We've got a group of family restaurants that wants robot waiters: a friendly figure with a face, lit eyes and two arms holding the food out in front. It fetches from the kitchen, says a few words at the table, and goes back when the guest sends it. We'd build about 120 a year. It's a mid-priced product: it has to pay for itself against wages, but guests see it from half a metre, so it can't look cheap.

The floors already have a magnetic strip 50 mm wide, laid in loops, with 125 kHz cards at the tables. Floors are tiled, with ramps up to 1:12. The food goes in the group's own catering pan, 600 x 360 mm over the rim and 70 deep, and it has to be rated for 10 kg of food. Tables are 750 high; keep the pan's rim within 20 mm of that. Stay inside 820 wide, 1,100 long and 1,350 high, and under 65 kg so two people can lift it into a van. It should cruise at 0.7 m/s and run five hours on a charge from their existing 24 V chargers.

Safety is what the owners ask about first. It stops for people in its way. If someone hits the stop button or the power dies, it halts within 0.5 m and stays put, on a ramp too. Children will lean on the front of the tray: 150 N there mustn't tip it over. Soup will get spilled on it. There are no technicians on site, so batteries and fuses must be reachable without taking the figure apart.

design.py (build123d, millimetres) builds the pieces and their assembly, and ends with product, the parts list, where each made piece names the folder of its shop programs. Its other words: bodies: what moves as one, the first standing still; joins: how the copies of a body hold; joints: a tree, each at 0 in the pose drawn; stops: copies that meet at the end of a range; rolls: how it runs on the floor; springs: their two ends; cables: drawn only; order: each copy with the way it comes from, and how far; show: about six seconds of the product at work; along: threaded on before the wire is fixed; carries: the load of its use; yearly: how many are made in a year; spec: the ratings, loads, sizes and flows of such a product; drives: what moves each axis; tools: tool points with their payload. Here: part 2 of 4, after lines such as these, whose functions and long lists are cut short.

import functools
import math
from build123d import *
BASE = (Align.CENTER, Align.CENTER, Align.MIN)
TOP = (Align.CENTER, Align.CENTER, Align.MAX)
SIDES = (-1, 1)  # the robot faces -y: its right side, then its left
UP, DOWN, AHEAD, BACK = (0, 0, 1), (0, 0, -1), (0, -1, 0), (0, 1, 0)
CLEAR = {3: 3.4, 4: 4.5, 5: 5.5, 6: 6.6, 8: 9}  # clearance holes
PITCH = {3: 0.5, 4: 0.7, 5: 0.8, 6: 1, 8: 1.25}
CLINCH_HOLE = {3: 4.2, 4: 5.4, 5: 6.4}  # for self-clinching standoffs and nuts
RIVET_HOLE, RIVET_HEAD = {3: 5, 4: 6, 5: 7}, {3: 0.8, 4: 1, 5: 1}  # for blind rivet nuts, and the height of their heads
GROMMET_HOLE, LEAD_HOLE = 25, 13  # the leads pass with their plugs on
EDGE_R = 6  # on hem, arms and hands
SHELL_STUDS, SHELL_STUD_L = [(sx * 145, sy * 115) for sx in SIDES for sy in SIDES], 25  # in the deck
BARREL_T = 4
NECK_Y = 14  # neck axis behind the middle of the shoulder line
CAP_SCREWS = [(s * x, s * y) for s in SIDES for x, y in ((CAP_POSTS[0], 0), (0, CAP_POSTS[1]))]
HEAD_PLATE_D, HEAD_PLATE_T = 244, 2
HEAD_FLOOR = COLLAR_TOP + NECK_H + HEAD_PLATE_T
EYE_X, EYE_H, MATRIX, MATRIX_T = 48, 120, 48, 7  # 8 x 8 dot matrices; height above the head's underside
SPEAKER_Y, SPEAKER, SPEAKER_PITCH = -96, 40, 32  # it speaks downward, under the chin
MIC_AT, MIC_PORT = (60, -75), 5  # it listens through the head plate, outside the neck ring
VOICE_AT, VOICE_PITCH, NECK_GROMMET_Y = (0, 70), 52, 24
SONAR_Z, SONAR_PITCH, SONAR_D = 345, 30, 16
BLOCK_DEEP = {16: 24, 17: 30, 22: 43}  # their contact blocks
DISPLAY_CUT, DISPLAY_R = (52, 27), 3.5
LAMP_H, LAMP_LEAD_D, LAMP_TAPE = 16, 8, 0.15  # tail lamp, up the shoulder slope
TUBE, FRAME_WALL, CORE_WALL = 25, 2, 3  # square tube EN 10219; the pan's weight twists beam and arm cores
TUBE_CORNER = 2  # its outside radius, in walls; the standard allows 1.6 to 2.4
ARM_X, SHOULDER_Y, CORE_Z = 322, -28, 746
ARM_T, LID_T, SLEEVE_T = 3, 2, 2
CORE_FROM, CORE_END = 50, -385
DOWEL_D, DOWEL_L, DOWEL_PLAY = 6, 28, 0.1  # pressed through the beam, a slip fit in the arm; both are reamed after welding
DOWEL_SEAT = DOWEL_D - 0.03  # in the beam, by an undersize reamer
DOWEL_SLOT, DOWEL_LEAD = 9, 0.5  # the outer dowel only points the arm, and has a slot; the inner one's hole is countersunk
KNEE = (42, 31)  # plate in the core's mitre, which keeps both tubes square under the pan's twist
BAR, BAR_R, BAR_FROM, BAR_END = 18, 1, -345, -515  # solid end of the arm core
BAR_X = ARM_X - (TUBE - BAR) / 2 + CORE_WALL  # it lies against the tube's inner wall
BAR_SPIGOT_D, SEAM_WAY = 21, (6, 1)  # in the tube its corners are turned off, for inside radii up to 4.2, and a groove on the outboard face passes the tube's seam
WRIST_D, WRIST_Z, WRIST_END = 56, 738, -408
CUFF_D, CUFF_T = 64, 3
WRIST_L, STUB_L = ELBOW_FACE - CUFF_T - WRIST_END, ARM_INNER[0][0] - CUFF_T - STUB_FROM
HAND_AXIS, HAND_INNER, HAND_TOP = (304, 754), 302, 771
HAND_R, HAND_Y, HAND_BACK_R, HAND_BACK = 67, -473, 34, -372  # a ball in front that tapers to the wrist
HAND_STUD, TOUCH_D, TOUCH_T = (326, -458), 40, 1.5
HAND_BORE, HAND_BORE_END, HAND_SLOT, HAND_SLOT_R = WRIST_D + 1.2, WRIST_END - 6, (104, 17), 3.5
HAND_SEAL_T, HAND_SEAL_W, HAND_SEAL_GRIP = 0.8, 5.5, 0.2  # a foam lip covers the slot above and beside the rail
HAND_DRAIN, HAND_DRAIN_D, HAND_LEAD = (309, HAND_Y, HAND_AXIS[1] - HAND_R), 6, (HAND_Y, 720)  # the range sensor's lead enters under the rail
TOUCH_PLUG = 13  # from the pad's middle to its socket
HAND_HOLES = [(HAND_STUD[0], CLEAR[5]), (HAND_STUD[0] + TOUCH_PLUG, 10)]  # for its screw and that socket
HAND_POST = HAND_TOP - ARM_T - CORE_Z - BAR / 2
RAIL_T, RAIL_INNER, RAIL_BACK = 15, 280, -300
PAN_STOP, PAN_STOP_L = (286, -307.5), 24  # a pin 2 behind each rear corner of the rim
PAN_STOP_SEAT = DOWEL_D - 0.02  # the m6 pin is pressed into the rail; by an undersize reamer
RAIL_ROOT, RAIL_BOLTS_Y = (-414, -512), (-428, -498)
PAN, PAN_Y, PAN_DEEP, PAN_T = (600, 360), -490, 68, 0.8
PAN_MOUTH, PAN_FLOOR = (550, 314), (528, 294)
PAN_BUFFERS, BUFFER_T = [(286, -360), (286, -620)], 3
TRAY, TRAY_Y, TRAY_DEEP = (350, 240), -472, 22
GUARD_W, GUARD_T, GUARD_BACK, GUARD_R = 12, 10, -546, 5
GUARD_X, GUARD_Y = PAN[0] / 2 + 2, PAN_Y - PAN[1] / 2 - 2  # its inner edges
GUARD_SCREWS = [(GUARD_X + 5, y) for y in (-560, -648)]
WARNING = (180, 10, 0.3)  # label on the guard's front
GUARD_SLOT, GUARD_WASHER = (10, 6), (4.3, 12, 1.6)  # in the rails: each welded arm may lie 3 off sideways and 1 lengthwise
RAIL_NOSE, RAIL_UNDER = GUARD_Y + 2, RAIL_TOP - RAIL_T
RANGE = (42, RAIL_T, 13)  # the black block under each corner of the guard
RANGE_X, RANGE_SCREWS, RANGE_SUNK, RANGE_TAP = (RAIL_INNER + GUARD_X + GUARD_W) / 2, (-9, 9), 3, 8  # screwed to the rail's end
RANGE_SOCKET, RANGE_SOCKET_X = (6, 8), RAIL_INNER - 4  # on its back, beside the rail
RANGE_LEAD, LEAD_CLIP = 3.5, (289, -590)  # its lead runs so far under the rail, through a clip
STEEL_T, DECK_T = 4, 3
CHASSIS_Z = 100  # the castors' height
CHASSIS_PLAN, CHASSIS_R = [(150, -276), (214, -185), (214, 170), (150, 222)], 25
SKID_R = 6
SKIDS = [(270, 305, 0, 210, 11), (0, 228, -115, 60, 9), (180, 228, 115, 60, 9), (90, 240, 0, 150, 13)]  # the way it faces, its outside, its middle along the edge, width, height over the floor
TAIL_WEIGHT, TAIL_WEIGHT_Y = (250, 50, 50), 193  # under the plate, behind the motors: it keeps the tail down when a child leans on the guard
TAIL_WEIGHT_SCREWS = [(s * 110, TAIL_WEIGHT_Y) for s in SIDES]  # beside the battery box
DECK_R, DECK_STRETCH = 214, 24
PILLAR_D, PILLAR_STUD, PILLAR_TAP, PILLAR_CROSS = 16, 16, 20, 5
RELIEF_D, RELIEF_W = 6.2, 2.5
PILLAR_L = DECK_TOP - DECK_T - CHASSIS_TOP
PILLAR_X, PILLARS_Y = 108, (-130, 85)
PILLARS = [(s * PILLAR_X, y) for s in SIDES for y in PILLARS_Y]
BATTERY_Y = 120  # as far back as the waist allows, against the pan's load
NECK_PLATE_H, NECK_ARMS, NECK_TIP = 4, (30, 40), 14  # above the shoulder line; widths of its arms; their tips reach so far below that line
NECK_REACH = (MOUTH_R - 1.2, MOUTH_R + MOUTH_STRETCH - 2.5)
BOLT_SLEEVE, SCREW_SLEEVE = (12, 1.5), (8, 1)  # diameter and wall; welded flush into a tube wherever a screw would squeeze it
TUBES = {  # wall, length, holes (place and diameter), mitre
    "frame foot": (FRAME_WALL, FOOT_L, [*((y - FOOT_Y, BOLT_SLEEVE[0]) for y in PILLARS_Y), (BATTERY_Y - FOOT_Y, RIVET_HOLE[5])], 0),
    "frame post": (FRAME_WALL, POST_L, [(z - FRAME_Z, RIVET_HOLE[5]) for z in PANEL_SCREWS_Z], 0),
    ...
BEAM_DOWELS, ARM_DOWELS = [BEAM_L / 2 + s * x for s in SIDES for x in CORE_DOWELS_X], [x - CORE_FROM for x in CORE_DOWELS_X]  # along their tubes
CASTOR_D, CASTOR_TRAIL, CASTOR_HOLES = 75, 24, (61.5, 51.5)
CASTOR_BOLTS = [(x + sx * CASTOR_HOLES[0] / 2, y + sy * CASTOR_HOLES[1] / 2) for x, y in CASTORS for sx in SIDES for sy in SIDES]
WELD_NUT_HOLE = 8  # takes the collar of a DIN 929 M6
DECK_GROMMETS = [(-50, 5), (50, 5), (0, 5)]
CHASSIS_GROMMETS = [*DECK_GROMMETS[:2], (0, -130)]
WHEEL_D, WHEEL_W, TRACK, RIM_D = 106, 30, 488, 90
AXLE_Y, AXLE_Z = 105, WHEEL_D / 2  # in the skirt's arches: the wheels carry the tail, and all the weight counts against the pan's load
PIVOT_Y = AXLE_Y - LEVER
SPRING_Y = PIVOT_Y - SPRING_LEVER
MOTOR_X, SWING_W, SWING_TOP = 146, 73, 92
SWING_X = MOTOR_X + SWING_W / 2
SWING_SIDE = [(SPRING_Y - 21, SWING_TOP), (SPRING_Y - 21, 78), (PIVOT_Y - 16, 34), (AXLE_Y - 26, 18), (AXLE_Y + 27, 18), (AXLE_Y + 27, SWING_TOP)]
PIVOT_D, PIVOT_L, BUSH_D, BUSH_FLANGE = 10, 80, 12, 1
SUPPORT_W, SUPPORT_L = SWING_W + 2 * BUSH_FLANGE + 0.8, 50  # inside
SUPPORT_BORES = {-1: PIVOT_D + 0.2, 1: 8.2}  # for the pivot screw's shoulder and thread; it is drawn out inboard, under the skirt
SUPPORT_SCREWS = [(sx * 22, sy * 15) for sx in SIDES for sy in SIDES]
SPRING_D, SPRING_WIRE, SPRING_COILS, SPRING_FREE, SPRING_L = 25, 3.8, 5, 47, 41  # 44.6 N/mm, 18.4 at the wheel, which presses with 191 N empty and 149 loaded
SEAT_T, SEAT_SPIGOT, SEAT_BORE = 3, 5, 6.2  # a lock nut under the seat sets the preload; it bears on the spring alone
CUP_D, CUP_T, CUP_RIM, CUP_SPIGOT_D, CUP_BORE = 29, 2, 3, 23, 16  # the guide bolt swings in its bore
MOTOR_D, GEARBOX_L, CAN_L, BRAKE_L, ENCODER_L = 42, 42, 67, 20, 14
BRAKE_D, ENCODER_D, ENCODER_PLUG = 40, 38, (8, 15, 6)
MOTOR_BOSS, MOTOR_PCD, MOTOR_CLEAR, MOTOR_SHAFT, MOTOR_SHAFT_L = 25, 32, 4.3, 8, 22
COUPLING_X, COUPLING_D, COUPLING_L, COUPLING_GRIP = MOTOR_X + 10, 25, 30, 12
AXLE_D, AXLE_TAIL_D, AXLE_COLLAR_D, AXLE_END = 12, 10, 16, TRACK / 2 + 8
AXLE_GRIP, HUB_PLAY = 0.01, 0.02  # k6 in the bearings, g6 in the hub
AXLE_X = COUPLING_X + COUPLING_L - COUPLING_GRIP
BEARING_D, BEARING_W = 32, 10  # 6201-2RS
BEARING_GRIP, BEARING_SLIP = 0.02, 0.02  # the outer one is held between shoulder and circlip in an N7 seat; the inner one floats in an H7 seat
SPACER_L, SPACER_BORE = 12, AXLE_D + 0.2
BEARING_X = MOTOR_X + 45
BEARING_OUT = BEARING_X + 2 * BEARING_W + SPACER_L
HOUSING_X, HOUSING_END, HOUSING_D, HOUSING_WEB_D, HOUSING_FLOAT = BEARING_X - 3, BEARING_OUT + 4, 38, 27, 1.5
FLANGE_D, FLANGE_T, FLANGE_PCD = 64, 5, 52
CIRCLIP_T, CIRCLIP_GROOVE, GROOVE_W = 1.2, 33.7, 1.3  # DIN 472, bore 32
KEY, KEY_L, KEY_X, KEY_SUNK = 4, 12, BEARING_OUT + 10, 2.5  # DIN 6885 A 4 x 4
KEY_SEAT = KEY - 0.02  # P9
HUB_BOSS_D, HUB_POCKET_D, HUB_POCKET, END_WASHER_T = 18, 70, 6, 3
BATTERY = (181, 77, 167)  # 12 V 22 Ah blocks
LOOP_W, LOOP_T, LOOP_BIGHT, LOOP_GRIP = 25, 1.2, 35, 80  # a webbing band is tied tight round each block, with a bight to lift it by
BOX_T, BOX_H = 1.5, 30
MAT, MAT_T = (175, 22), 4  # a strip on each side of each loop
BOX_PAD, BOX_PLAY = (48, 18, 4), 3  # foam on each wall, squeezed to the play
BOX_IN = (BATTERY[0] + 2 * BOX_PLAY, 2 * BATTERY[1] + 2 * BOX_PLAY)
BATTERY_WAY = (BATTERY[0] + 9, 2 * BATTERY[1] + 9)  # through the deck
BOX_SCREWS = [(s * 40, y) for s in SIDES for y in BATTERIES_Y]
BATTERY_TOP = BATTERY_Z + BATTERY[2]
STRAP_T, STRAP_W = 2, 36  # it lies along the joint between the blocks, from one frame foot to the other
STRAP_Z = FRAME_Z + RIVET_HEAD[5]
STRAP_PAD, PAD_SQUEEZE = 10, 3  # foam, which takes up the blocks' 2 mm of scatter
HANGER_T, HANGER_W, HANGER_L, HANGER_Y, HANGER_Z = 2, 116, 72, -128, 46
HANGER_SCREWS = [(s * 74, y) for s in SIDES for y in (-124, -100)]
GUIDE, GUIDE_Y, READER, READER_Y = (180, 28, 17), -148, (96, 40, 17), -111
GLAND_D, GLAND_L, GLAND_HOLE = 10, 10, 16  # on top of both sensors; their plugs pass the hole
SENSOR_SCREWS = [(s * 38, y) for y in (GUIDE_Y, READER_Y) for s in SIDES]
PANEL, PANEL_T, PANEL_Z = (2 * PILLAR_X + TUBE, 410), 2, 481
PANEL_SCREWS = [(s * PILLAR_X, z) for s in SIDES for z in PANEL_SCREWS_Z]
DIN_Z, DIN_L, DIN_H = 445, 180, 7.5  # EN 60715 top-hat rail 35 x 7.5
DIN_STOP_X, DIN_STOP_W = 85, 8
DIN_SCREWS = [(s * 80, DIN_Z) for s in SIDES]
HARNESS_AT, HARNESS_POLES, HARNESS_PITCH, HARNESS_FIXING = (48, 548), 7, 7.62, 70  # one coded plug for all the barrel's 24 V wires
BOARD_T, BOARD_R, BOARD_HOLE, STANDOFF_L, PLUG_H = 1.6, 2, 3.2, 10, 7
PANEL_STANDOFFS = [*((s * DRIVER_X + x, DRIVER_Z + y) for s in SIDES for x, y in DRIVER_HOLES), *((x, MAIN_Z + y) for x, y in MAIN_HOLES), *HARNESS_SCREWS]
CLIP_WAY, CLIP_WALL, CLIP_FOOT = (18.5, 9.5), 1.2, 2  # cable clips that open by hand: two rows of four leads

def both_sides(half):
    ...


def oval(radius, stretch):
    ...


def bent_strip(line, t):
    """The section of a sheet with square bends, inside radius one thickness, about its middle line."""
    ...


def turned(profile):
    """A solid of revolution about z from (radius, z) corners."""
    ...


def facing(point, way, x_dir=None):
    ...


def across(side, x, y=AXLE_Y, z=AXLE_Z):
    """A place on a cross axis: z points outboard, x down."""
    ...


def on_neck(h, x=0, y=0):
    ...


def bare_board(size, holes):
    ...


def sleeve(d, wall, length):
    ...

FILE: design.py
def hand_body(wall=0):
    """The hand as a solid or, with a wall, the room inside."""
    r, length, taper = HAND_R - wall, HAND_BACK - HAND_Y, HAND_R - HAND_BACK_R
    sweep = (length ** 2 + taper ** 2) / (2 * taper)
    heel = (HAND_R - sweep + math.sqrt((sweep - wall) ** 2 - (length - wall) ** 2), HAND_BACK - wall)
    with BuildPart() as body:
        with BuildSketch(Plane((HAND_AXIS[0], 0, HAND_AXIS[1]), (-1, 0, 0), DOWN)):
            with BuildLine():
                CenterArc((0, HAND_Y), r, -90, 90)
                TangentArc((r, HAND_Y), heel, tangent=(0, 1))
                Polyline(heel, (0, heel[1]), (0, HAND_Y - r))
            make_face()
        revolve(axis=Axis((HAND_AXIS[0], 0, HAND_AXIS[1]), (0, 1, 0)))
        split(bisect_by=Plane.YZ.offset(HAND_INNER + wall))
        split(bisect_by=Plane.XY.offset(HAND_TOP - wall), keep=Keep.BOTTOM)
        fillet(body.faces().sort_by(Axis.Z)[-1].edges(), EDGE_R - wall)
    return body.part


@functools.cache
def make_left_hand():
    with BuildPart() as hand:
        add(hand_body())
        add(hand_body(ARM_T), mode=Mode.SUBTRACT)
        with Locations(facing((ARM_X, HAND_BORE_END, WRIST_Z), (0, 1, 0))):
            Cylinder(HAND_BORE / 2, WRIST_L, align=BASE, mode=Mode.SUBTRACT)
        with BuildSketch(Plane.YZ.offset(HAND_INNER)):  # the rail reaches the core through this slot
            with Locations((sum(RAIL_ROOT) / 2, CORE_Z)):
                RectangleRounded(*HAND_SLOT, HAND_SLOT_R)
            with Locations(HAND_LEAD):
                Circle(LEAD_HOLE / 2)
        extrude(amount=ARM_T + 1, mode=Mode.SUBTRACT)
        for x, d in HAND_HOLES:
            with Locations((x, HAND_STUD[1], HAND_TOP)):
                Hole(d / 2, ARM_T + 1)
        with Locations(facing(HAND_DRAIN, DOWN)):
            Hole(HAND_DRAIN_D / 2, 2 * ARM_T)
    return hand.part


def make_right_hand():
    return mirror(make_left_hand(), Plane.YZ)


def make_hand_seal():
    """The origin lies in the middle of the rail's root; y points up. It is open below."""
    w, h = RAIL_ROOT[0] - RAIL_ROOT[1], RAIL_T
    with BuildPart() as seal:
        with BuildSketch():
            with Locations((0, HAND_SEAL_W / 2)):
                RectangleRounded(w + 2 * HAND_SEAL_W, h + HAND_SEAL_W, 2)
            with Locations((0, -HAND_SEAL_GRIP)):
                Rectangle(w + 2 * HAND_SEAL_T, h, mode=Mode.SUBTRACT)
        extrude(amount=HAND_SEAL_T)
    return seal.part


def square_tube(wall):
    with BuildSketch() as section:
        RectangleRounded(TUBE, TUBE, TUBE_CORNER * wall)
        RectangleRounded(TUBE - 2 * wall, TUBE - 2 * wall, (TUBE_CORNER - 1) * wall, mode=Mode.SUBTRACT)
    return section.sketch


def tube(wall, length, holes, mitre):
    """A length of square tube along x from 0, mitred about z at its far end, with holes along z."""
    with BuildPart() as piece:
        extrude(Plane.YZ * square_tube(wall), amount=length + TUBE)
        split(bisect_by=Plane(origin=(length, 0, 0), z_dir=Vector(1, 0, 0).rotate(Axis.Z, mitre)), keep=Keep.BOTTOM)
        for x, d in holes:
            with Locations((x, 0)):
                Hole(d / 2)
    return piece.part


def make_bolt_sleeve():
    return sleeve(*BOLT_SLEEVE, TUBE)


def make_tapped_sleeve():
    """Tapped M8 through."""
    return sleeve(BOLT_SLEEVE[0], (BOLT_SLEEVE[0] - 8) / 2, TUBE)


def make_screw_sleeve():
    return sleeve(*SCREW_SLEEVE, TUBE)


def dowel_slot():
    with BuildSketch() as slot:
        with Locations((ARM_DOWELS[1], 0)):
            SlotOverall(DOWEL_SLOT, DOWEL_D + DOWEL_PLAY)
    return slot.sketch


def make_shoulder_tube():
    """It is turned over for the other arm."""
    r = (DOWEL_D + DOWEL_PLAY) / 2
    with BuildPart() as piece:
        add(tube(*TUBES["shoulder tube"]))
        with Locations(*[facing((ARM_DOWELS[0], 0, s * TUBE / 2), (0, 0, s)) for s in SIDES]):
            CounterSinkHole(r, r + DOWEL_LEAD, TUBE / 2, 90)
        extrude(dowel_slot(), amount=TUBE, both=True, mode=Mode.SUBTRACT)
    return piece.part


def make_arm_tube():
    return tube(*TUBES["arm tube"])


def make_knee_plate():
    with BuildPart() as plate:
        with BuildSketch():
            RectangleRounded(*KNEE, 4)
        extrude(amount=STEEL_T)
    return plate.part


def bar_spigot_profile():
    """(radius, y) from its end; the corners that are left stop on the tube."""
    r = BAR_SPIGOT_D / 2
    return [(r - 1, BAR_FROM), (r, BAR_FROM - 1), (r, CORE_END), (BAR, CORE_END)]


def make_wrist_bar():
    with BuildPart() as bar:
        with Locations((0, (BAR_FROM + BAR_END) / 2)):
            Box(BAR, BAR_FROM - BAR_END, BAR)
        fillet(bar.edges().filter_by(Axis.Y), BAR_R)
        with BuildSketch():
            Polygon(*bar_spigot_profile(), (BAR, BAR_FROM), align=None)
        revolve(axis=Axis.Y, mode=Mode.SUBTRACT)
        with BuildSketch(Plane.YZ.offset(BAR / 2)):
            with Locations((BAR_FROM, 0)):
                SlotCenterToCenter(2 * (BAR_FROM - CORE_END), SEAM_WAY[0])
        extrude(amount=-SEAM_WAY[1], mode=Mode.SUBTRACT)
        with Locations((HAND_STUD[0] - BAR_X, HAND_STUD[1])):
            Hole(5 / 2)
        with Locations(*[facing((0, y, 0), (1, 0, 0)) for y in RAIL_BOLTS_Y]):
            Hole(6 / 2)
    return bar.part


def pan_rail_plan():
    outer, nose = GUARD_X + GUARD_W, RAIL_NOSE
    tail, root, waist = ARM_X - WRIST_D / 2 - 2, BAR_X - BAR / 2, HAND_INNER - 1
    with BuildSketch() as plan:
        Polygon((RAIL_INNER, RAIL_BACK), (RAIL_INNER, nose), (outer, nose), (outer, GUARD_BACK), (waist, GUARD_BACK), (waist, RAIL_ROOT[1]), (root, RAIL_ROOT[1]), (root, RAIL_ROOT[0]), (tail, RAIL_ROOT[0]), (tail, RAIL_BACK), align=None)
        fillet(plan.vertices(), 2)
    return plan.sketch


def make_pan_rail():
    with BuildPart() as rail:
        extrude(pan_rail_plan(), amount=RAIL_T / 2, both=True)
        with BuildSketch():
            with Locations(*GUARD_SCREWS):
                SlotOverall(*GUARD_SLOT)
        extrude(amount=RAIL_T, both=True, mode=Mode.SUBTRACT)
        with Locations(*[facing((RANGE_X + x, RAIL_NOSE, 0), AHEAD) for x in RANGE_SCREWS]):
            Cylinder(3 / 2, RANGE_TAP, align=TOP, mode=Mode.SUBTRACT)
            Cylinder((3 - PITCH[3]) / 2, RANGE_TAP + 2, align=TOP, mode=Mode.SUBTRACT)
        with Locations(PAN_STOP):
            Hole(PAN_STOP_SEAT / 2)
        with Locations(*[facing((RAIL_INNER, y, 0), (1, 0, 0)) for y in RAIL_BOLTS_Y]):
            Hole(CLEAR[6] / 2)
    return rail.part


def make_rim_guard():
    outer, nose = GUARD_X + GUARD_W, GUARD_Y - GUARD_W
    with BuildPart() as guard:
        with BuildSketch() as plan:
            Polygon(*both_sides([(outer, nose), (outer, GUARD_BACK), (GUARD_X, GUARD_BACK), (GUARD_X, GUARD_Y)]), align=None)
            fillet(plan.vertices(), GUARD_R)
        extrude(amount=GUARD_T)
        with Locations(*both_sides(GUARD_SCREWS)):
            Hole(4 / 2)
    return guard.part


# ======== Chassis, decks and frame
def holes_in(*patterns):
    """Round holes as one sketch, from (places, diameter) pairs."""
    with BuildSketch() as holes:
        for places, d in patterns:
            with Locations(*places):
                Circle(d / 2)
    return holes.sketch


SUPPORT_HOLES = [(s * SWING_X + x, PIVOT_Y + y) for s in SIDES for x, y in SUPPORT_SCREWS]
GUIDE_BOLTS = [(s * SWING_X, SPRING_Y) for s in SIDES]


def make_chassis_plate():
    t = STEEL_T
    with BuildPart() as plate:
        with BuildSketch() as plan:
            Polygon(*both_sides(CHASSIS_PLAN), align=None)
            fillet(plan.vertices(), CHASSIS_R)
        extrude(amount=t)
        for turn, reach, middle, width, height in SKIDS:
            section = Plane(Rot(0, 0, turn) * Pos(0, middle) * Plane.XZ.location)
            with BuildSketch(section):
                add(bent_strip([(reach - 10 * t, t / 2), (reach - t / 2, t / 2), (reach - t / 2, height - CHASSIS_Z)], t))
            extrude(amount=width / 2, both=True)
            fillet(plate.edges(Select.LAST).filter_by(Axis((0, 0, 0), section.x_dir)).group_by(Axis.Z)[0], SKID_R)
        holes = holes_in((PILLARS, CLEAR[8]), (CASTOR_BOLTS, WELD_NUT_HOLE), (GUIDE_BOLTS + TAIL_WEIGHT_SCREWS, CLEAR[6]), (HANGER_SCREWS, 5), (SUPPORT_HOLES, CLEAR[4]), (BOX_SCREWS, 4), (CHASSIS_GROMMETS, GROMMET_HOLE))
        extrude(holes, amount=t, mode=Mode.SUBTRACT)
    return plate.part


def make_tail_weight():
    """z = 0 bears under the chassis plate."""
    with BuildPart() as weight:
        Box(*TAIL_WEIGHT, align=TOP)
        with Locations(*[(x, 0) for x, _ in TAIL_WEIGHT_SCREWS]):
            Cylinder(6 / 2, 14, align=TOP, mode=Mode.SUBTRACT)
            Cylinder((6 - PITCH[6]) / 2, 18, align=TOP, mode=Mode.SUBTRACT)
    return weight.part


def make_middle_deck():
    with BuildPart() as deck:
        with BuildSketch():
            add(oval(DECK_R, DECK_STRETCH))
            with Locations((0, BATTERY_Y)):
                RectangleRounded(*BATTERY_WAY, 5, mode=Mode.SUBTRACT)
            add(holes_in((PILLARS, CLEAR[8]), (SHELL_STUDS, 5), (DECK_GROMMETS, GROMMET_HOLE)), mode=Mode.SUBTRACT)
        extrude(amount=DECK_T)
    return deck.part


def make_board_panel():
    """y points down."""
    patterns = ((PANEL_SCREWS, CLEAR[5]), (DIN_SCREWS, CLINCH_HOLE[4]), (PANEL_STANDOFFS, CLINCH_HOLE[3]))
    with BuildPart() as panel:
        with BuildSketch():
            RectangleRounded(*PANEL, 8)
            add(holes_in(*(([(x, PANEL_Z - z) for x, z in places], d) for places, d in patterns)), mode=Mode.SUBTRACT)
        extrude(amount=PANEL_T)
    return panel.part


def make_pillar():
    """Stands on z = 0 with its M8 stud below; the top is tapped for the frame's screw."""
    r = PILLAR_D / 2
    with BuildPart() as pillar:
        add(turned([(0, -PILLAR_STUD), (3, -PILLAR_STUD), (4, 1 - PILLAR_STUD), (4, -RELIEF_W), (RELIEF_D / 2, -RELIEF_W), (RELIEF_D / 2, 0), (r, 0), (r, PILLAR_L), (0, PILLAR_L)]))
        chamfer(pillar.edges().filter_by(GeomType.CIRCLE).group_by(SortBy.RADIUS)[-1], 0.5)
        with Locations((0, 0, PILLAR_L)):
            Cylinder(4, PILLAR_TAP, align=TOP, mode=Mode.SUBTRACT)
            Cylinder(3.4, PILLAR_TAP + 5, align=TOP, mode=Mode.SUBTRACT)
        with Locations(facing((0, 0, PILLAR_L / 2), (1, 0, 0))):
            Hole(PILLAR_CROSS / 2)  # for a tommy bar
    return pillar.part


def make_frame_foot():
    return tube(*TUBES["frame foot"])


def make_frame_post():
    return tube(*TUBES["frame post"])


def make_shoulder_beam():
    with BuildPart() as beam:
        add(tube(*TUBES["shoulder beam"]))
        with Locations(*[(x, 0) for x in BEAM_DOWELS]):
            Hole(DOWEL_SEAT / 2)
    return beam.part


def make_neck_tube():
    return tube(*TUBES["neck tube"])


def make_neck_plate():
    """A cross about the neck's axis. Its tips are bent down into the barrel's mouth: they hold it sideways and let it grow in height."""
    t, tip = STEEL_T, -NECK_PLATE_H - NECK_TIP
    with BuildPart() as plate:
        for plane, middle, reach, width in zip((Plane.XZ, Plane.YZ), (0, -NECK_Y), NECK_REACH, NECK_ARMS):
            near, far = (middle + s * (reach - t / 2) for s in SIDES)
            with BuildSketch(plane):
                add(bent_strip([(near, tip), (near, t / 2), (far, t / 2), (far, tip)], t))
            extrude(amount=width / 2, both=True)
        fillet(plate.edges().filter_by(Axis.Z).sort_by_distance((0, 0, 0))[:4], 20)
        extrude(holes_in((CAP_SCREWS, 6), ([(0, NECK_GROMMET_Y)], GROMMET_HOLE)), amount=t, mode=Mode.SUBTRACT)
    return plate.part


def make_battery_box():
    t, (w, d) = BOX_T, BOX_IN
    with BuildPart() as box:
        for plane, span, length in ((Plane.XZ, w, d), (Plane.YZ, d, w)):
            with BuildSketch(plane):
                add(bent_strip([(-(span + t) / 2, BOX_H), (-(span + t) / 2, t / 2), ((span + t) / 2, t / 2), ((span + t) / 2, BOX_H)], t))
            extrude(amount=length / 2 - 3 * t, both=True)
        with Locations(*[(x, y - BATTERY_Y) for x, y in BOX_SCREWS]):
            Hole(CLEAR[4] / 2)
        with GridLocations(w - 8 * t, d - 8 * t, 2, 2):  # corner reliefs
            Hole(2.5 * t, 2 * t)
    return box.part


def make_battery_mat():
    with BuildPart() as mat:
        with BuildSketch():
            RectangleRounded(*MAT, 2)
        extrude(amount=MAT_T)
    return mat.part


def hat(half, reach, rise, t):
    """A top-hat section with its feet on the x axis: half the inside width, half the overall width, inside height."""
    return bent_strip([(-reach, t / 2), (-half - t / 2, t / 2), (-half - t / 2, rise + t / 2), (half + t / 2, rise + t / 2), (half + t / 2, t / 2), (reach, t / 2)], t)


def make_battery_strap():
    with BuildPart() as strap:
        with BuildSketch(Plane.XZ):
            add(hat(BOX_IN[0] / 2, PILLAR_X + TUBE / 2, BATTERY_TOP + STRAP_PAD - PAD_SQUEEZE - STRAP_Z, STRAP_T))
        extrude(amount=STRAP_W / 2, both=True)
        with GridLocations(2 * PILLAR_X, 0, 2, 1):
            Hole(CLEAR[5] / 2)
    return strap.part


def make_strap_pad():
    with BuildPart() as pad:
        with BuildSketch():
            RectangleRounded(BOX_IN[0] - 16, STRAP_W - 12, 2)
        extrude(amount=STRAP_PAD)
    return pad.part


def make_box_pad():
    with BuildPart() as pad:
        with BuildSketch():
            RectangleRounded(*BOX_PAD[:2], 2)
        extrude(amount=BOX_PAD[2])
    return pad.part


def make_sensor_hanger():
    """Drawn feet down; it hangs the other way up."""
    with BuildPart() as hanger:
        with BuildSketch(Plane.XZ):
            add(hat(HANGER_W / 2, HANGER_SCREWS[-1][0] + 11, CHASSIS_Z - HANGER_Z - HANGER_T, HANGER_T))
        extrude(amount=HANGER_L / 2, both=True)
        for places, d in ((HANGER_SCREWS, CLEAR[5]), (SENSOR_SCREWS, CLINCH_HOLE[4]), ([(0, GUIDE_Y), (0, READER_Y)], GLAND_HOLE)):
            with Locations(*[(x, y - HANGER_Y) for x, y in places]):
                Hole(d / 2)
    return hanger.part


# ======== Drive unit
def bolt_circle(pcd):
    return [(pcd / 2 * math.cos(math.radians(a)), pcd / 2 * math.sin(math.radians(a))) for a in (45, 135, 225, 315)]


@functools.cache
def make_left_swing_arm():
    t, inner, outer = STEEL_T, MOTOR_X + STEEL_T / 2, MOTOR_X + SWING_W - STEEL_T / 2
    with BuildPart() as arm:
        with BuildSketch(Plane.XZ):
            add(bent_strip([(inner, 0), (inner, SWING_TOP - t / 2), (outer, SWING_TOP - t / 2), (outer, 0)], t))
        extrude(amount=TRACK, both=True)
        with BuildSketch(Plane.YZ) as side:
            Polygon(*SWING_SIDE, align=None)
            fillet(side.vertices().filter_by_position(Axis.Y, 0, AXLE_Z), 12)
        extrude(amount=TRACK, mode=Mode.INTERSECT)
        with Locations(across(1, inner)):
            Cylinder(MOTOR_BOSS / 2 + 0.1, 2 * t, mode=Mode.SUBTRACT)
            with Locations(*bolt_circle(MOTOR_PCD)):
                Cylinder(MOTOR_CLEAR / 2, 2 * t, mode=Mode.SUBTRACT)
        with Locations(across(1, outer)):
            Cylinder(HOUSING_D / 2 + 0.15, 2 * t, mode=Mode.SUBTRACT)
            with Locations(*bolt_circle(FLANGE_PCD)):
                Cylinder(4 / 2, 2 * t, mode=Mode.SUBTRACT)
        with Locations(across(1, SWING_X, PIVOT_Y)):
            Hole(BUSH_D / 2)
        with Locations((SWING_X, SPRING_Y, SWING_TOP)):
            Hole(CUP_SPIGOT_D / 2 + 0.2)
    return arm.part


def make_right_swing_arm():
    return mirror(make_left_swing_arm(), Plane.YZ)


def make_pivot_support():
    """The origin lies under the chassis, over the middle of the pivot; +x is outboard."""
    t, half, drop = STEEL_T, (SUPPORT_W + STEEL_T) / 2, CHASSIS_Z - AXLE_Z
    with BuildPart() as support:
        with BuildSketch(Plane.XZ):
            add(bent_strip([(-half, -drop - 15), (-half, -t / 2), (half, -t / 2), (half, -drop - 15)], t))
        extrude(amount=SUPPORT_L / 2, both=True)
        fillet(support.edges().filter_by(Axis.X).group_by(Axis.Z)[0], 12)
        with Locations(*SUPPORT_SCREWS):
            Hole(4 / 2)
        for s, d in SUPPORT_BORES.items():
            with Locations(across(1, s * half, 0, -drop)):
                Cylinder(d / 2, 2 * t, mode=Mode.SUBTRACT)
    return support.part


def housing_profile():
    """The outside from the wheel's end, and each seat from its own end, as (radius, z); z = 0 is the face that bears on the swing arm."""
    z = lambda x: x - MOTOR_X - SWING_W
    r, end, back = HOUSING_D / 2, z(HOUSING_END), z(HOUSING_X)
    seat = lambda d, mouth, way, floor: [(d / 2 + 0.6, mouth), (d / 2, mouth + way), (d / 2, floor), (HOUSING_WEB_D / 2, floor)]
    outside = [(r + 0.5, end), (r + 1, end - 0.5), (r + 1, FLANGE_T), (FLANGE_D / 2 - 0.5, FLANGE_T), (FLANGE_D / 2, FLANGE_T - 0.5), (FLANGE_D / 2, 0), (r, 0), (r, back + 1), (r - 1, back)]
    return outside, seat(BEARING_D - BEARING_GRIP, end, -1, z(BEARING_OUT - BEARING_W)), seat(BEARING_D + BEARING_SLIP, back, 1, z(BEARING_X + BEARING_W + HOUSING_FLOAT)), z(BEARING_OUT)


def make_bearing_housing():
    outside, held, floating, groove = housing_profile()
    with BuildPart() as housing:
        add(turned(outside + floating + held[::-1]))
        with Locations((0, 0, groove)):
            Cylinder(CIRCLIP_GROOVE / 2, GROOVE_W, align=BASE, mode=Mode.SUBTRACT)
        with Locations(*bolt_circle(FLANGE_PCD)):
            Hole(CLEAR[4] / 2)
    return housing.part


AXLE_L, AXLE_SEAT, AXLE_STEP, AXLE_TAP = AXLE_END - AXLE_X, BEARING_X - AXLE_X, BEARING_OUT - 0.5 - AXLE_X, 14


def axle_profile():
    """(radius, z) from the motor's end."""
    tail, collar, seat, r = AXLE_TAIL_D / 2 - 0.015, AXLE_COLLAR_D / 2, (AXLE_D + AXLE_GRIP) / 2, (AXLE_D - HUB_PLAY) / 2
    return [(tail - 0.5, 0), (tail, 0.5), (tail, AXLE_SEAT - 3), (collar, AXLE_SEAT - 3), (collar, AXLE_SEAT), (seat, AXLE_SEAT), (seat, AXLE_STEP), (r, AXLE_STEP), (r, AXLE_L - 0.6), (r - 0.6, AXLE_L)]


def make_axle():
    with BuildPart() as axle:
        add(turned([(0, 0), *axle_profile(), (0, AXLE_L)]))
        with Locations((0, 0, AXLE_L)):
            Cylinder(3, AXLE_TAP, align=TOP, mode=Mode.SUBTRACT)
            Cylinder(2.5, AXLE_TAP + 4, align=TOP, mode=Mode.SUBTRACT)
        with Locations((AXLE_TAIL_D - 1, 0, 0)):  # flat for the coupling's set screw
            Box(AXLE_TAIL_D, AXLE_TAIL_D, COUPLING_GRIP, align=BASE, mode=Mode.SUBTRACT)
        with BuildSketch(Plane.YZ.offset(AXLE_D / 2 - KEY_SUNK)):
            with Locations((0, KEY_X - AXLE_X)):
                SlotOverall(KEY_L, KEY_SEAT, rotation=90)
        extrude(amount=KEY, mode=Mode.SUBTRACT)
    return axle.part


def make_bearing_spacer():
    with BuildPart() as spacer:
        Cylinder(AXLE_COLLAR_D / 2, SPACER_L, align=BASE)
        Hole(SPACER_BORE / 2)
    return spacer.part


HUB_BOSS, HUB_BORE = TRACK / 2 - WHEEL_W / 2 - BEARING_OUT, AXLE_D
KEYWAY_TO = AXLE_D / 2 + KEY - KEY_SUNK + 0.3


def make_wheel_hub():
    """z = 0 is the middle of the tread."""
    w, r, bore, floor = WHEEL_W / 2, RIM_D / 2, HUB_BORE / 2, WHEEL_W / 2 - HUB_POCKET
    with BuildPart() as hub:
        add(turned([(bore, 0.5 - w - HUB_BOSS), (bore + 0.5, -w - HUB_BOSS), (HUB_BOSS_D / 2, -w - HUB_BOSS), (HUB_BOSS_D / 2, -w), (r, -w), (r, w), (HUB_POCKET_D / 2, w), (HUB_POCKET_D / 2, floor), (bore, floor)]))
        with Locations((KEYWAY_TO, 0)):
            Box(AXLE_D / 2, KEY, 3 * WHEEL_W, align=(Align.MAX, Align.CENTER, Align.CENTER), mode=Mode.SUBTRACT)
    return hub.part


def make_tyre():
    with BuildPart() as tyre:
        Cylinder(WHEEL_D / 2, WHEEL_W)
        fillet(tyre.edges().filter_by(GeomType.CIRCLE), 5)
        Hole(RIM_D / 2)
    return tyre.part


def make_wheel_spring():
    with BuildPart() as spring:
        Cylinder(SPRING_D / 2, SPRING_L, align=BASE)
        Hole(SPRING_D / 2 - SPRING_WIRE)
    return spring.part


def seat_profile():
    spigot = SPRING_D / 2 - SPRING_WIRE - 0.4
    return [(spigot - 1, -SEAT_SPIGOT), (spigot, 1 - SEAT_SPIGOT), (spigot, 0), (SPRING_D / 2 + 1, 0), (SPRING_D / 2 + 1, SEAT_T)]


def make_spring_seat():
    with BuildPart() as seat:
        add(turned([(0, -SEAT_SPIGOT), *seat_profile(), (0, SEAT_T)]))
        Hole(SEAT_BORE / 2)
    return seat.part


def cup_profile():
    """Outside and hollow as (radius, z); z = 0 bears under the swing arm."""
    spigot, low, seat = CUP_SPIGOT_D / 2, -CUP_T - CUP_RIM, SPRING_D / 2 + 0.3
    outside = [(spigot - 0.5, STEEL_T - 0.5), (spigot, STEEL_T - 1), (spigot, 0), (CUP_D / 2, 0), (CUP_D / 2, low)]
    return outside, [(seat + 0.5, low), (seat, low + 0.5), (seat, -CUP_T), (CUP_BORE / 2, -CUP_T)]


def make_spring_cup():
    outside, hollow = cup_profile()
    return turned([*outside, *hollow, (CUP_BORE / 2, outside[0][1])])


# ======== Bought: fasteners
def hex_prism(flats, height, z=0):
    with BuildPart() as prism:
        with BuildSketch(Plane.XY.offset(z)):
            RegularPolygon(flats / 2, 6, major_radius=False)
        extrude(amount=height)
    return prism.part


def shank(d, length):
    return [(0, -length), (d * 0.4, -length), (d / 2, d * 0.1 - length), (d / 2, 0)]


@functools.cache
def make_cap_screw(d, length):
    head, key = {4: (7, 3), 5: (8.5, 4), 6: (10, 5), 8: (13, 6)}[d]
    with BuildPart() as screw:
        add(turned([*shank(d, length), (head / 2, 0), (head / 2, d * 0.9), (head / 2 - d * 0.1, d), (0, d)]))
        add(hex_prism(key, d, d * 0.45), mode=Mode.SUBTRACT)
    return screw.part


def domed_screw(d, length, head, high):
    with BuildPart() as screw:
        with BuildSketch(Plane.XZ):
            with BuildLine():
                Polyline((0.22 * head, high), (0, high), *shank(d, length), (head / 2, 0), (head / 2, 0.2 * high))
                RadiusArc((head / 2, 0.2 * high), (0.22 * head, high), -0.6 * head)
            make_face()
        revolve(axis=Axis.Z)
    return screw.part


@functools.cache
def make_button_screw(d, length):
    with BuildPart() as screw:
        add(domed_screw(d, length, {4: 7.6, 5: 9.5, 6: 10.5}[d], 0.55 * d))
        add(hex_prism({4: 2.5, 5: 3, 6: 4}[d], d, 0.2 * d), mode=Mode.SUBTRACT)
    return screw.part


@functools.cache
def make_pan_screw(d, length):
    with BuildPart() as screw:
        add(domed_screw(d, length, 5.6, 2.4))
        with Locations((0, 0, 1)):
            Box(2.8, 0.7, 2, align=BASE, mode=Mode.SUBTRACT)
            Box(0.7, 2.8, 2, align=BASE, mode=Mode.SUBTRACT)
    return screw.part


@functools.cache
def make_hex_bolt(d, length):
    with BuildPart() as bolt:
        add(turned([*shank(d, length), (0, 0)]))
        add(hex_prism(10, 4))
    return bolt.part


@functools.cache
def make_flange_bolt():
    with BuildPart() as bolt:
        add(turned([*shank(6, 16), (7.1, 0), (7.1, 1.1), (5, 2), (0, 2)]))
        add(hex_prism(10, 6.6))
    return bolt.part


@functools.cache
def make_dowel(length):
    with BuildPart() as dowel:
        Cylinder(DOWEL_D / 2, length, align=BASE)
        chamfer(dowel.edges().filter_by(GeomType.CIRCLE), 0.6)
    return dowel.part


def make_set_screw(d, length):
    with BuildPart() as screw:
        add(turned([*shank(d, length), (0, 0)]))
        add(hex_prism(d / 2, d, -d * 0.6), mode=Mode.SUBTRACT)
    return screw.part

def make_pivot_screw():
    """ISO 7379 shoulder screw; z = 0 is its shoulder."""
    with BuildPart() as screw:
        add(turned([*shank(8, 13), (PIVOT_D / 2 - 0.03, 0), (PIVOT_D / 2 - 0.03, PIVOT_L), (8, PIVOT_L), (8, PIVOT_L + 6.4), (7.4, PIVOT_L + 7), (0, PIVOT_L + 7)]))
        add(hex_prism(5, 5, PIVOT_L + 3), mode=Mode.SUBTRACT)
    return screw.part


@functools.cache
def make_nut(d, locking=False):
    flats, high, crown = {3: (5.5, 2.4, 4), 6: (10, 5.2, 7), 8: (13, 6.8, 9.2)}[d]
    with BuildPart() as nut:
        add(hex_prism(flats, high))
        if locking:
            Cylinder(flats * 0.46, crown, align=BASE)
        Hole(d / 2)
    return nut.part


@functools.cache
def make_weld_nut():
    with BuildPart() as nut:
        add(hex_prism(11, 5))
        Cylinder(WELD_NUT_HOLE / 2 - 0.04, 0.75, align=TOP)  # the collar that centres it
        Hole(6 / 2)
    return nut.part


@functools.cache
def make_thin_nut():
    with BuildPart() as nut:
        add(hex_prism(10, 3))
        Hole(6 / 2)
    return nut.part


@functools.cache
def make_flange_nut():
    with BuildPart() as nut:
        add(turned([(0, 0), (5.9, 0), (5.9, 1), (3.7, 2), (3.7, 7.1), (0, 7.1)]))
        add(hex_prism(8, 5))
        Hole(5 / 2)
    return nut.part


RIVET_THREAD = {3: (-4.5, -8.5), 4: (-4.8, -10), 5: (-5, -10.5)}


@functools.cache
def make_rivet_nut(d):
    """Swollen to its hole; the fold behind the wall is left out"""
    r, head, neck, (start, end) = RIVET_HOLE[d] / 2, RIVET_HEAD[d], d / 2 + 0.35, RIVET_THREAD[d]
    return turned([(d / 2, end), (r - 0.4, end), (r, end + 0.4), (r, 0), (r + 1.5, 0), (r + 1.5, head), (neck, head), (neck, start), (d / 2, start)])


@functools.cache
def make_stud():
    return turned([(0, 0), (2.5, 0), (2.5, SHELL_STUD_L - 0.6), (1.9, SHELL_STUD_L), (0, SHELL_STUD_L)])


@functools.cache
def make_washer(bore, d, t):
    with BuildPart() as washer:
        Cylinder(d / 2, t, align=BASE)
        Hole(bore / 2)
    return washer.part


@functools.cache
def make_clinch_nut(d):
    body, neck = {4: 7.9, 5: 8.7}[d] / 2, CLINCH_HOLE[d] / 2
    return turned([(d / 2, -0.9), (neck, -0.9), (neck, 0), (body, 0), (body, 2), (d / 2, 2)])


def make_standoff():
    return make_washer(3, CLINCH_HOLE[3], STANDOFF_L)


def make_hand_post():
    with BuildPart() as post:
        add(turned([*shank(5, 8), (0, 0)]))
        add(hex_prism(8, HAND_POST))
        with Locations((0, 0, HAND_POST)):
            Cylinder(2.5, 8, align=TOP, mode=Mode.SUBTRACT)
    return post.part


@functools.cache
def make_buffer(d):
    with BuildPart() as buffer:
        Cylinder(d / 2, BUFFER_T, align=TOP)
        fillet(buffer.edges().sort_by(Axis.Z)[0], 1)
    return buffer.part


@functools.cache
def make_grommet(t):
    r = GROMMET_HOLE / 2
    return turned([(r - 3, -2), (r, -2), (r + 1.3, 0), (r, 0), (r, t), (r + 3, t), (r + 2, t + 2), (r - 3, t + 2)])


def make_warning_label():
    with BuildPart() as label:
        Box(*WARNING, align=BASE)
    return label.part


def make_lead_grommet():
    r, t = LEAD_HOLE / 2, CUFF_T
    return turned([(r - 1.5, -1.5), (r, -1.5), (r + 0.7, 0), (r, 0), (r, t), (r + 1.5, t), (r + 1, t + 1.5), (r - 1.5, t + 1.5)])


def make_key():
    with BuildPart() as key:
        with BuildSketch(Plane.YZ):
            SlotOverall(KEY_L, KEY, rotation=90)
        extrude(amount=KEY)
    return key.part


def make_circlip():
    with BuildPart() as clip:
        with BuildSketch():
            Circle(CIRCLIP_GROOVE / 2)
            with Locations((0, -0.6)):
                Circle(CIRCLIP_GROOVE / 2 - 2.7, mode=Mode.SUBTRACT)
            with Locations((-5.5, -12.8), (5.5, -12.8)):
                Circle(2.6)
                Circle(1.25, mode=Mode.SUBTRACT)
            Rectangle(6.6, CIRCLIP_GROOVE, align=(Align.CENTER, Align.MAX), mode=Mode.SUBTRACT)
        extrude(amount=CIRCLIP_T)
    return clip.part


# ======== Bought: running gear
def make_bearing_inner():
    return make_washer(AXLE_D, 18.4, BEARING_W)


def make_bearing_outer():
    return turned([(9.3, 0.3), (13, 0.3), (13, 0), (BEARING_D / 2, 0), (BEARING_D / 2, BEARING_W), (13, BEARING_W), (13, BEARING_W - 0.3), (9.3, BEARING_W - 0.3)])


def make_pivot_bush():
    bore, r = PIVOT_D / 2 + 0.02, BUSH_D / 2 + 0.03  # sold oversize
    return turned([(bore, -6), (r, -6), (r, 0), (9, 0), (9, BUSH_FLANGE), (bore, BUSH_FLANGE)])


def make_gearbox():
    with BuildPart() as box:
        Cylinder(MOTOR_D / 2, GEARBOX_L, align=TOP)
        chamfer(box.edges().filter_by(GeomType.CIRCLE), 0.4)
        with Locations((0, 0, -9), (0, 0, 2 - GEARBOX_L)):  # joints of front cover, ring gear and motor flange
            add(make_washer(MOTOR_D - 0.8, MOTOR_D + 1, 0.5), mode=Mode.SUBTRACT)
        Cylinder(MOTOR_BOSS / 2, 2.5, align=BASE)
        with Locations(*bolt_circle(MOTOR_PCD)):
            Cylinder(2, 8, align=TOP, mode=Mode.SUBTRACT)
        Cylinder(MOTOR_SHAFT / 2 + 0.1, 16, mode=Mode.SUBTRACT)
    return box.part


def make_motor():
    with BuildPart() as motor:
        with Locations((0, 0, -GEARBOX_L)):
            Cylinder(MOTOR_D / 2 - 0.1, CAN_L, align=TOP)
        fillet(motor.edges().sort_by(Axis.Z)[0], 1.2)
    return motor.part


def make_motor_brake():
    """On the motor's back shaft: springs close it, its coil opens it."""
    with BuildPart() as brake:
        with Locations((0, 0, -GEARBOX_L - CAN_L)):
            Cylinder(BRAKE_D / 2, BRAKE_L, align=TOP)
            with Locations((0, 0, -BRAKE_L / 4)):  # the friction disc, between flange and armature
                add(make_washer(BRAKE_D - 8, BRAKE_D + 1, 2), mode=Mode.SUBTRACT)
    return brake.part


def make_encoder():
    with BuildPart() as encoder:
        with Locations((0, 0, -GEARBOX_L - CAN_L - BRAKE_L)):
            Cylinder(ENCODER_D / 2, ENCODER_L, align=TOP)
            with Locations((ENCODER_D / 2, 0, -ENCODER_L / 2)):
                Box(*ENCODER_PLUG)
    return encoder.part


def make_motor_shaft():
    with BuildPart() as shaft:
        add(turned([(0, -8), (MOTOR_SHAFT / 2, -8), (MOTOR_SHAFT / 2, MOTOR_SHAFT_L - 0.4), (MOTOR_SHAFT / 2 - 0.4, MOTOR_SHAFT_L), (0, MOTOR_SHAFT_L)]))
        with Locations((MOTOR_SHAFT - 1, 0, MOTOR_SHAFT_L)):
            Box(MOTOR_SHAFT, MOTOR_SHAFT, 16, align=TOP, mode=Mode.SUBTRACT)  # the flat
    return shaft.part


COUPLING_SCREWS = [(COUPLING_GRIP / 2, MOTOR_SHAFT / 2 - 1), (COUPLING_L - COUPLING_GRIP / 2, AXLE_TAIL_D / 2 - 1)]  # along it, and the height of each flat


def make_coupling():
    with BuildPart() as coupling:
        Cylinder(COUPLING_D / 2, COUPLING_L, align=BASE)
        with Locations((0, 0, COUPLING_GRIP - 1), (0, 0, COUPLING_L - COUPLING_GRIP)):  # gaps beside the sliding disc
            add(make_washer(COUPLING_D - 3, COUPLING_D + 1, 1), mode=Mode.SUBTRACT)
        Cylinder(MOTOR_SHAFT / 2 + 0.01, COUPLING_GRIP + 1, align=BASE, mode=Mode.SUBTRACT)
        with Locations((0, 0, COUPLING_L)):
            Cylinder(AXLE_TAIL_D / 2 + 0.01, COUPLING_GRIP + 1, align=TOP, mode=Mode.SUBTRACT)
        with Locations(*[facing((0, 0, z), (1, 0, 0)) for z, _ in COUPLING_SCREWS]):
            Cylinder(2, COUPLING_D, align=BASE, mode=Mode.SUBTRACT)
    return coupling.part


CASTOR_AXLE = Location((0, CASTOR_TRAIL, CASTOR_D / 2 - CHASSIS_Z), (0, 90, 0))


def make_castor_plate():
    with BuildPart() as plate:
        with BuildSketch():
            RectangleRounded(77, 67, 6)
            with GridLocations(*CASTOR_HOLES, 2, 2):
                Circle(4.1, mode=Mode.SUBTRACT)
        extrude(amount=-2.5)
        add(turned([(0, -2), (18, -2), (23, -6.9), (5, -6.9), (5, -14.2), (7.4, -14.2), (5, -16.6), (0, -16.6)]))  # upper race and king pin
    return plate.part


def make_castor_fork():
    crown = -11.5
    with BuildPart() as fork:
        with BuildSketch(Plane.XZ):
            add(bent_strip([(-17.25, -CHASSIS_Z), (-17.25, crown - 1.25), (17.25, crown - 1.25), (17.25, -CHASSIS_Z)], 2.5))
        extrude(amount=CASTOR_D, both=True)
        with BuildSketch(Plane.YZ) as side:
            Polygon((-25, crown), (-25, crown - 9), (CASTOR_TRAIL - 4, -74), (CASTOR_TRAIL + 13, -74), (25, crown - 9), (25, crown), align=None)
            fillet(side.vertices().group_by(Axis.Y)[0], 6)
        extrude(amount=CASTOR_D, both=True, mode=Mode.INTERSECT)
        with Locations((0, 0, crown)):
            Cone(25, 23, 4.5, align=BASE)  # lower race
            Cylinder(5.1, 20, mode=Mode.SUBTRACT)
        with Locations(CASTOR_AXLE):
            Cylinder(4, 46)
            add(hex_prism(13, 4, 18.5))
            add(hex_prism(13, 4, -22.5))
    return fork.part


def make_castor_wheel():
    with BuildPart() as wheel:
        Cylinder(CASTOR_D / 2, 25)
        fillet(wheel.edges().filter_by(GeomType.CIRCLE), 4)
        with Locations((0, 0, -12.5), (0, 0, 12.5)):
            Cylinder(25, 15, mode=Mode.SUBTRACT)
        Cylinder(9, 31.6)
        Hole(4.1)
    return wheel.part


# ======== Bought: electrics
POLE_X, POLE_Y = 77, 27  # both poles stand at one long side


def make_battery():
    with BuildPart() as battery:
        Box(*BATTERY, align=BASE)
        fillet(battery.edges().filter_by(Axis.Z), 3)
        with Locations(*[(s * POLE_X, -POLE_Y, BATTERY[2]) for s in SIDES]):
            Cylinder(6, 4, align=BASE)  # poles with their M5 screws
            add(hex_prism(8, 3.5, 4))
    return battery.part


def make_battery_loop():
    half, top = BATTERY[0] / 2, BATTERY[2]
    band, bight = both_sides([(half, 0), (half, top)]), both_sides([(half - LOOP_W, top + LOOP_T), (LOOP_GRIP / 2, top + LOOP_BIGHT)])
    with BuildPart() as loop:
        with BuildSketch(Plane.XZ):
            for corners in (band, bight):
                add(offset(Polygon(*corners, align=None, mode=Mode.PRIVATE), LOOP_T, mode=Mode.PRIVATE))
            for corners in (band, bight):
                Polygon(*corners, align=None, mode=Mode.SUBTRACT)
        extrude(amount=LOOP_W / 2, both=True)
    return loop.part


def make_din_rail():
    with BuildPart() as rail:
        with BuildSketch(Plane.YZ):
            Polygon(*both_sides([(13.5, 0), (13.5, DIN_H - 1), (17.5, DIN_H - 1), (17.5, DIN_H), (12.5, DIN_H), (12.5, 1)]), align=None)
        extrude(amount=DIN_L / 2, both=True)
        with Locations(*[(x, 0) for x, _ in DIN_SCREWS]):
            Hole(CLEAR[4] / 2)
    return rail.part


DIN_HALF, DIN_SHOULDER = 42, 44  # terminals lie in the end faces, below the shoulder


@functools.cache
def make_din_unit(width, height, ways=1):
    """A modular device that clips over the rail's lips; z = 0 is the top of the rail."""
    with BuildPart() as unit:
        with BuildSketch(Plane.YZ):
            Polygon(*both_sides([(17.6, 0), (17.6, -1.05), (16, -1.05), (16, -4), (DIN_HALF, -4), (DIN_HALF, DIN_SHOULDER), (22.5, DIN_SHOULDER), (22.5, height)]), align=None)
        extrude(amount=width / 2 - 0.1, both=True)
        with Locations((0, 0, DIN_SHOULDER)):
            with GridLocations(width / ways, 66, ways, 2):
                Cylinder(2.5, 4, align=TOP, mode=Mode.SUBTRACT)  # terminal screws
        with Locations((0, 0, height)):
            Box(width / 2, 12, 4, align=BASE)  # lever, fuse door or flag
    return unit.part


def make_end_clamp():
    with BuildPart() as clamp:
        with BuildSketch(Plane.YZ):
            Polygon(*both_sides([(17.6, 0), (17.6, -1.05), (16, -1.05), (16, -4), (25, -4), (25, 20), (12, 28)]), align=None)
        extrude(amount=DIN_STOP_W / 2, both=True)
    return clamp.part


HARNESS_BODY, HARNESS_H, HARNESS_DEEP = (HARNESS_POLES * HARNESS_PITCH + 4, 26), 22, 10


def make_harness_socket():
    """z = 0 lies on the standoffs; the screw terminals face +y."""
    with BuildPart() as socket:
        add(bare_board((HARNESS_FIXING + 8, HARNESS_BODY[1]), [(s * HARNESS_FIXING / 2, 0) for s in SIDES]))
        Box(*HARNESS_BODY, HARNESS_H, align=BASE)
        with Locations((0, 0, HARNESS_H)):
            Box(HARNESS_BODY[0] - 3, HARNESS_BODY[1] / 2, HARNESS_DEEP, align=TOP, mode=Mode.SUBTRACT)
    return socket.part


def make_harness_plug():
    """z = 0 bears on the socket."""
    with BuildPart() as plug:
        Box(HARNESS_BODY[0], HARNESS_BODY[1] / 2 + 5, HARNESS_H, align=BASE)
        Box(HARNESS_BODY[0] - 3, HARNESS_BODY[1] / 2, HARNESS_DEEP - 0.5, align=TOP)
    return plug.part


@functools.cache
def make_cable_clip():
    """It is stuck on at z = 0; the cables run along y."""
    w, h = CLIP_WAY
    with BuildPart() as clip:
        with BuildSketch(Plane.XZ):
            Rectangle(16, CLIP_FOOT, align=(Align.CENTER, Align.MIN))
            with Locations((0, CLIP_FOOT + h / 2)):
                RectangleRounded(w + 2 * CLIP_WALL, h + 2 * CLIP_WALL, 2)
                RectangleRounded(w, h, 1, mode=Mode.SUBTRACT)
        extrude(amount=8, both=True)
    return clip.part


def make_lead_clip():
    """For one lead; it is stuck on at z = 0, and the lead runs along y."""
    with BuildPart() as clip:
        with BuildSketch(Plane.XZ):
            Rectangle(10, CLIP_WALL, align=(Align.CENTER, Align.MIN))
            with Locations((0, RANGE_LEAD)):
                Circle(RANGE_LEAD - 0.5)
                Circle(RANGE_LEAD - 1.4, mode=Mode.SUBTRACT)
        extrude(amount=5, both=True)
    return clip.part


def make_range_sensor():
    """z = 0 bears on the rail's end, with the origin between the screws; x points outboard."""
    with BuildPart() as sensor:
        with Locations((RANGE_X - RAIL_INNER, 0)):
            Box(*RANGE, align=(Align.MAX, Align.CENTER, Align.MIN))
        fillet(sensor.edges().filter_by(Axis.Y).group_by(Axis.Z)[-1], GUARD_R)
        with Locations((0, 0, RANGE[2])):
            with Locations(*[(x, 0) for x in RANGE_SCREWS]):
                CounterBoreHole(CLEAR[3] / 2, 3.1, RANGE_SUNK)
            Box(9, 9, 0.6, align=TOP, mode=Mode.SUBTRACT)  # the window
        with Locations((RANGE_SOCKET_X - RANGE_X, 0)):
            Cylinder(RANGE_SOCKET[0] / 2, RANGE_SOCKET[1], align=TOP)
    return sensor.part


def sensor_case(size):
    with BuildPart() as case:
        Box(*size, align=TOP)
        fillet(case.edges().filter_by(Axis.Z), 4)
        with Locations(*[(x, 0) for x, _ in SENSOR_SCREWS[:2]]):
            Hole(CLEAR[4] / 2)
        Cylinder(GLAND_D / 2, GLAND_L, align=BASE)
    return case.part


def make_guide_sensor():
    return sensor_case(GUIDE)


def make_card_reader():
    return sensor_case(READER)


def make_sonar():
    with BuildPart() as sonar:
        with Locations((0, 0, -BARREL_T - 0.4)):
            Box(22, 50, 10, align=TOP)
        with GridLocations(0, SONAR_PITCH, 1, 2):
            with Locations((0, 0, -0.5)):
                Cylinder(SONAR_D / 2, BARREL_T + 1, align=TOP)
                Cylinder(SONAR_D / 2 - 1.5, 1, align=TOP, mode=Mode.SUBTRACT)
    return sonar.part


def panel_stem(d, bezel, high):
    return [(0, -16), (d / 2, -16), (d / 2, 0), (bezel / 2, 0), (bezel / 2, high - 1), (bezel / 2 - 1, high)]


def make_stop_button():
    with BuildPart() as button:
        add(turned([*panel_stem(22, 29.5, 11), (10, 11), (10, 20), (20, 20), (20, 39), (0, 39)]))
        fillet(button.edges().filter_by(GeomType.CIRCLE).group_by(Axis.Z)[-1], 6)
    return button.part


def make_key_switch():
    with BuildPart() as switch:
        add(turned([*panel_stem(22, 30, 9), (9.5, 9), (9.5, 16), (0, 16)]))
        with BuildSketch(Plane.YZ):  # the key
            with Locations((0, 31)):
                RectangleRounded(20, 22, 6)
                Circle(2, mode=Mode.SUBTRACT)
            with Locations((0, 18)):
                Rectangle(7, 6)
        extrude(amount=1, both=True)
    return switch.part


def make_table_button():
    return turned([*panel_stem(16, 20, 3), (7, 3), (7, 6), (6, 7), (0, 7)])


def make_main_switch():
    with BuildPart() as switch:
        add(turned([*panel_stem(22, 26, 2), (0, 2)]))
        with BuildSketch():
            RectangleRounded(42, 32, 4)
        extrude(amount=4)
        with BuildSketch(Plane.XZ):  # the rocker
            Polygon((-14, 3), (14, 3), (14, 10), (0, 6), (-14, 5.5), align=None)
        extrude(amount=10, both=True)
    return switch.part


def make_charge_socket():
    with BuildPart() as socket:
        add(turned([*panel_stem(17, 23, 2), (8.5, 2), (8.5, 10), (0, 10)]))
        with Locations((0, 0, 10)):
            with PolarLocations(3.5, 2):  # sunk female contacts, as the battery is behind them
                Cylinder(1.25, 10, align=TOP, mode=Mode.SUBTRACT)
    return socket.part


RING_W = 3.5


@functools.cache
def make_contact_block(d):
    """The fixing ring and terminals behind a panel part; z = 0 bears on the wall."""
    with BuildPart() as block:
        Cylinder(d / 2 + RING_W, 6, align=TOP)
        Cylinder(d / 2 + 2, BLOCK_DEEP[d], align=TOP)
        Cylinder(d / 2, 14, align=TOP, mode=Mode.SUBTRACT)
    return block.part


def make_display():
    w, h = DISPLAY_CUT
    with BuildPart() as display:
        with BuildSketch():
            RectangleRounded(w + 5, h + 5, 3)
        extrude(amount=2.5)
        with BuildSketch():
            RectangleRounded(w - 0.4, h - 0.5, DISPLAY_R)
        extrude(amount=-22)
        with Locations((0, 0, 2.5)):
            Box(w - 8, h - 6, 1, align=TOP, mode=Mode.SUBTRACT)
    return display.part


def make_display_window():
    with BuildPart() as window:
        with Locations((0, 0, 2.5)):
            Box(DISPLAY_CUT[0] - 8, DISPLAY_CUT[1] - 6, 1, align=TOP)
    return window.part


def make_tail_lamp():
    with BuildPart() as lamp:
        with BuildSketch():
            RectangleRounded(56, 18, 4)
        extrude(amount=5)
        fillet(lamp.edges().group_by(Axis.Z)[-1], 2)
        Cylinder(LAMP_LEAD_D / 2 - 0.3, 8, align=TOP)
    return lamp.part


def make_touch_pad():
    with BuildPart() as pad:
        add(make_washer(12, TOUCH_D, TOUCH_T))
        with Locations((TOUCH_PLUG, 0)):
            Box(4.5, 7.9, PLUG_H, align=TOP)  # three-way socket
    return pad.part


def eye_dots():
    """The dots of a round eye, on the matrix's 8 x 8 grid."""
    step = MATRIX / 8
    return [(i * step, j * step) for i in (k - 3.5 for k in range(8)) for j in (k - 3.5 for k in range(8)) if math.hypot(i, j) < 4]


def make_eye_matrix():
    with BuildPart() as matrix:
        Box(MATRIX, MATRIX, MATRIX_T - 1, align=BASE)
    return matrix.part


def make_eye_leds():
    with BuildPart() as leds:
        with Locations((0, 0, MATRIX_T - 1)):
            Cylinder(MATRIX / 2 - 1, 0.4, align=BASE)
            with Locations(*eye_dots()):
                Cylinder(2.5, 1, align=BASE)
    return leds.part


def make_speaker():
    with BuildPart() as speaker:
        with BuildSketch():
            RectangleRounded(SPEAKER, SPEAKER, 4)
            with GridLocations(SPEAKER_PITCH, SPEAKER_PITCH, 2, 2):
                Circle(CLEAR[3] / 2, mode=Mode.SUBTRACT)
        extrude(amount=2)
        add(turned([(0, 6), (16, 0), (18, 0), (18, 3), (12, 10), (12, 18), (0, 18)]))
        Cone(16, 0, 6, align=BASE, mode=Mode.SUBTRACT)
    return speaker.part


def make_voice_module():
    with BuildPart() as module:
        add(bare_board((VOICE_PITCH + 8, 36), [(s * VOICE_PITCH / 2, 0) for s in SIDES]))
        with Locations((0, 0, BOARD_T)):
            Box(12, 12, 2, align=BASE)
            with Locations((0, -13)):
                Box(26, 6, 7, align=BASE)  # plugs
            with Locations((0, 13)):
                Box(6, 5, 7, align=BASE)  # the microphone's plug
    return module.part


MIC_H = 8


def make_microphone():
    """A capsule of 9.7 x 4.5 in a rubber boot, whose lip seals round the port."""
    return turned([(MIC_PORT / 2, 0), (6.25, 0), (6.25, MIC_H - 1), (5.25, MIC_H), (0, MIC_H), (0, 1.5), (MIC_PORT / 2, 1.5)])


def pan_bowl(mouth, floor, deep, wall, above=0):
    with BuildPart() as bowl:
        with BuildSketch(Plane.XY.offset(wall - deep)):
            RectangleRounded(floor[0] - 2 * wall, floor[1] - 2 * wall, 32 - wall)
        with BuildSketch(Plane.XY.offset(above)):
            RectangleRounded(mouth[0] - 2 * wall, mouth[1] - 2 * wall, 40 - wall)
        loft()
        fillet(bowl.edges().group_by(Axis.Z)[0], min(14, deep / 2) - wall)
    return bowl.part


def drawn_pan(size, mouth, floor, deep):
    """A deep-drawn pan with a flat rim and a rolled edge; z = 0 is the underside of the rim."""
    with BuildPart() as pan:
        with BuildSketch():
            RectangleRounded(*size, 26)
        extrude(amount=2.5)
        with BuildSketch(Plane.XY.offset(PAN_T)):
            RectangleRounded(size[0] - 5, size[1] - 5, 23.5)
        extrude(amount=2.5, mode=Mode.SUBTRACT)
        add(pan_bowl(mouth, floor, deep, 0))
        add(pan_bowl(mouth, floor, deep, PAN_T, PAN_T), mode=Mode.SUBTRACT)
    return pan.part


def make_pan():
    return drawn_pan(PAN, PAN_MOUTH, PAN_FLOOR, PAN_DEEP)


def make_meal_tray():
    return drawn_pan(TRAY, (TRAY[0] - 14, TRAY[1] - 14), (TRAY[0] - 30, TRAY[1] - 30), TRAY_DEEP)


# ======== Places that the assembly and the loom share
HEAD_PLATE = on_neck(HEAD_FLOOR - HEAD_PLATE_T)
FACE = on_neck(HEAD_FLOOR)
BOARD_RISE = STANDOFF_L - PANEL_T
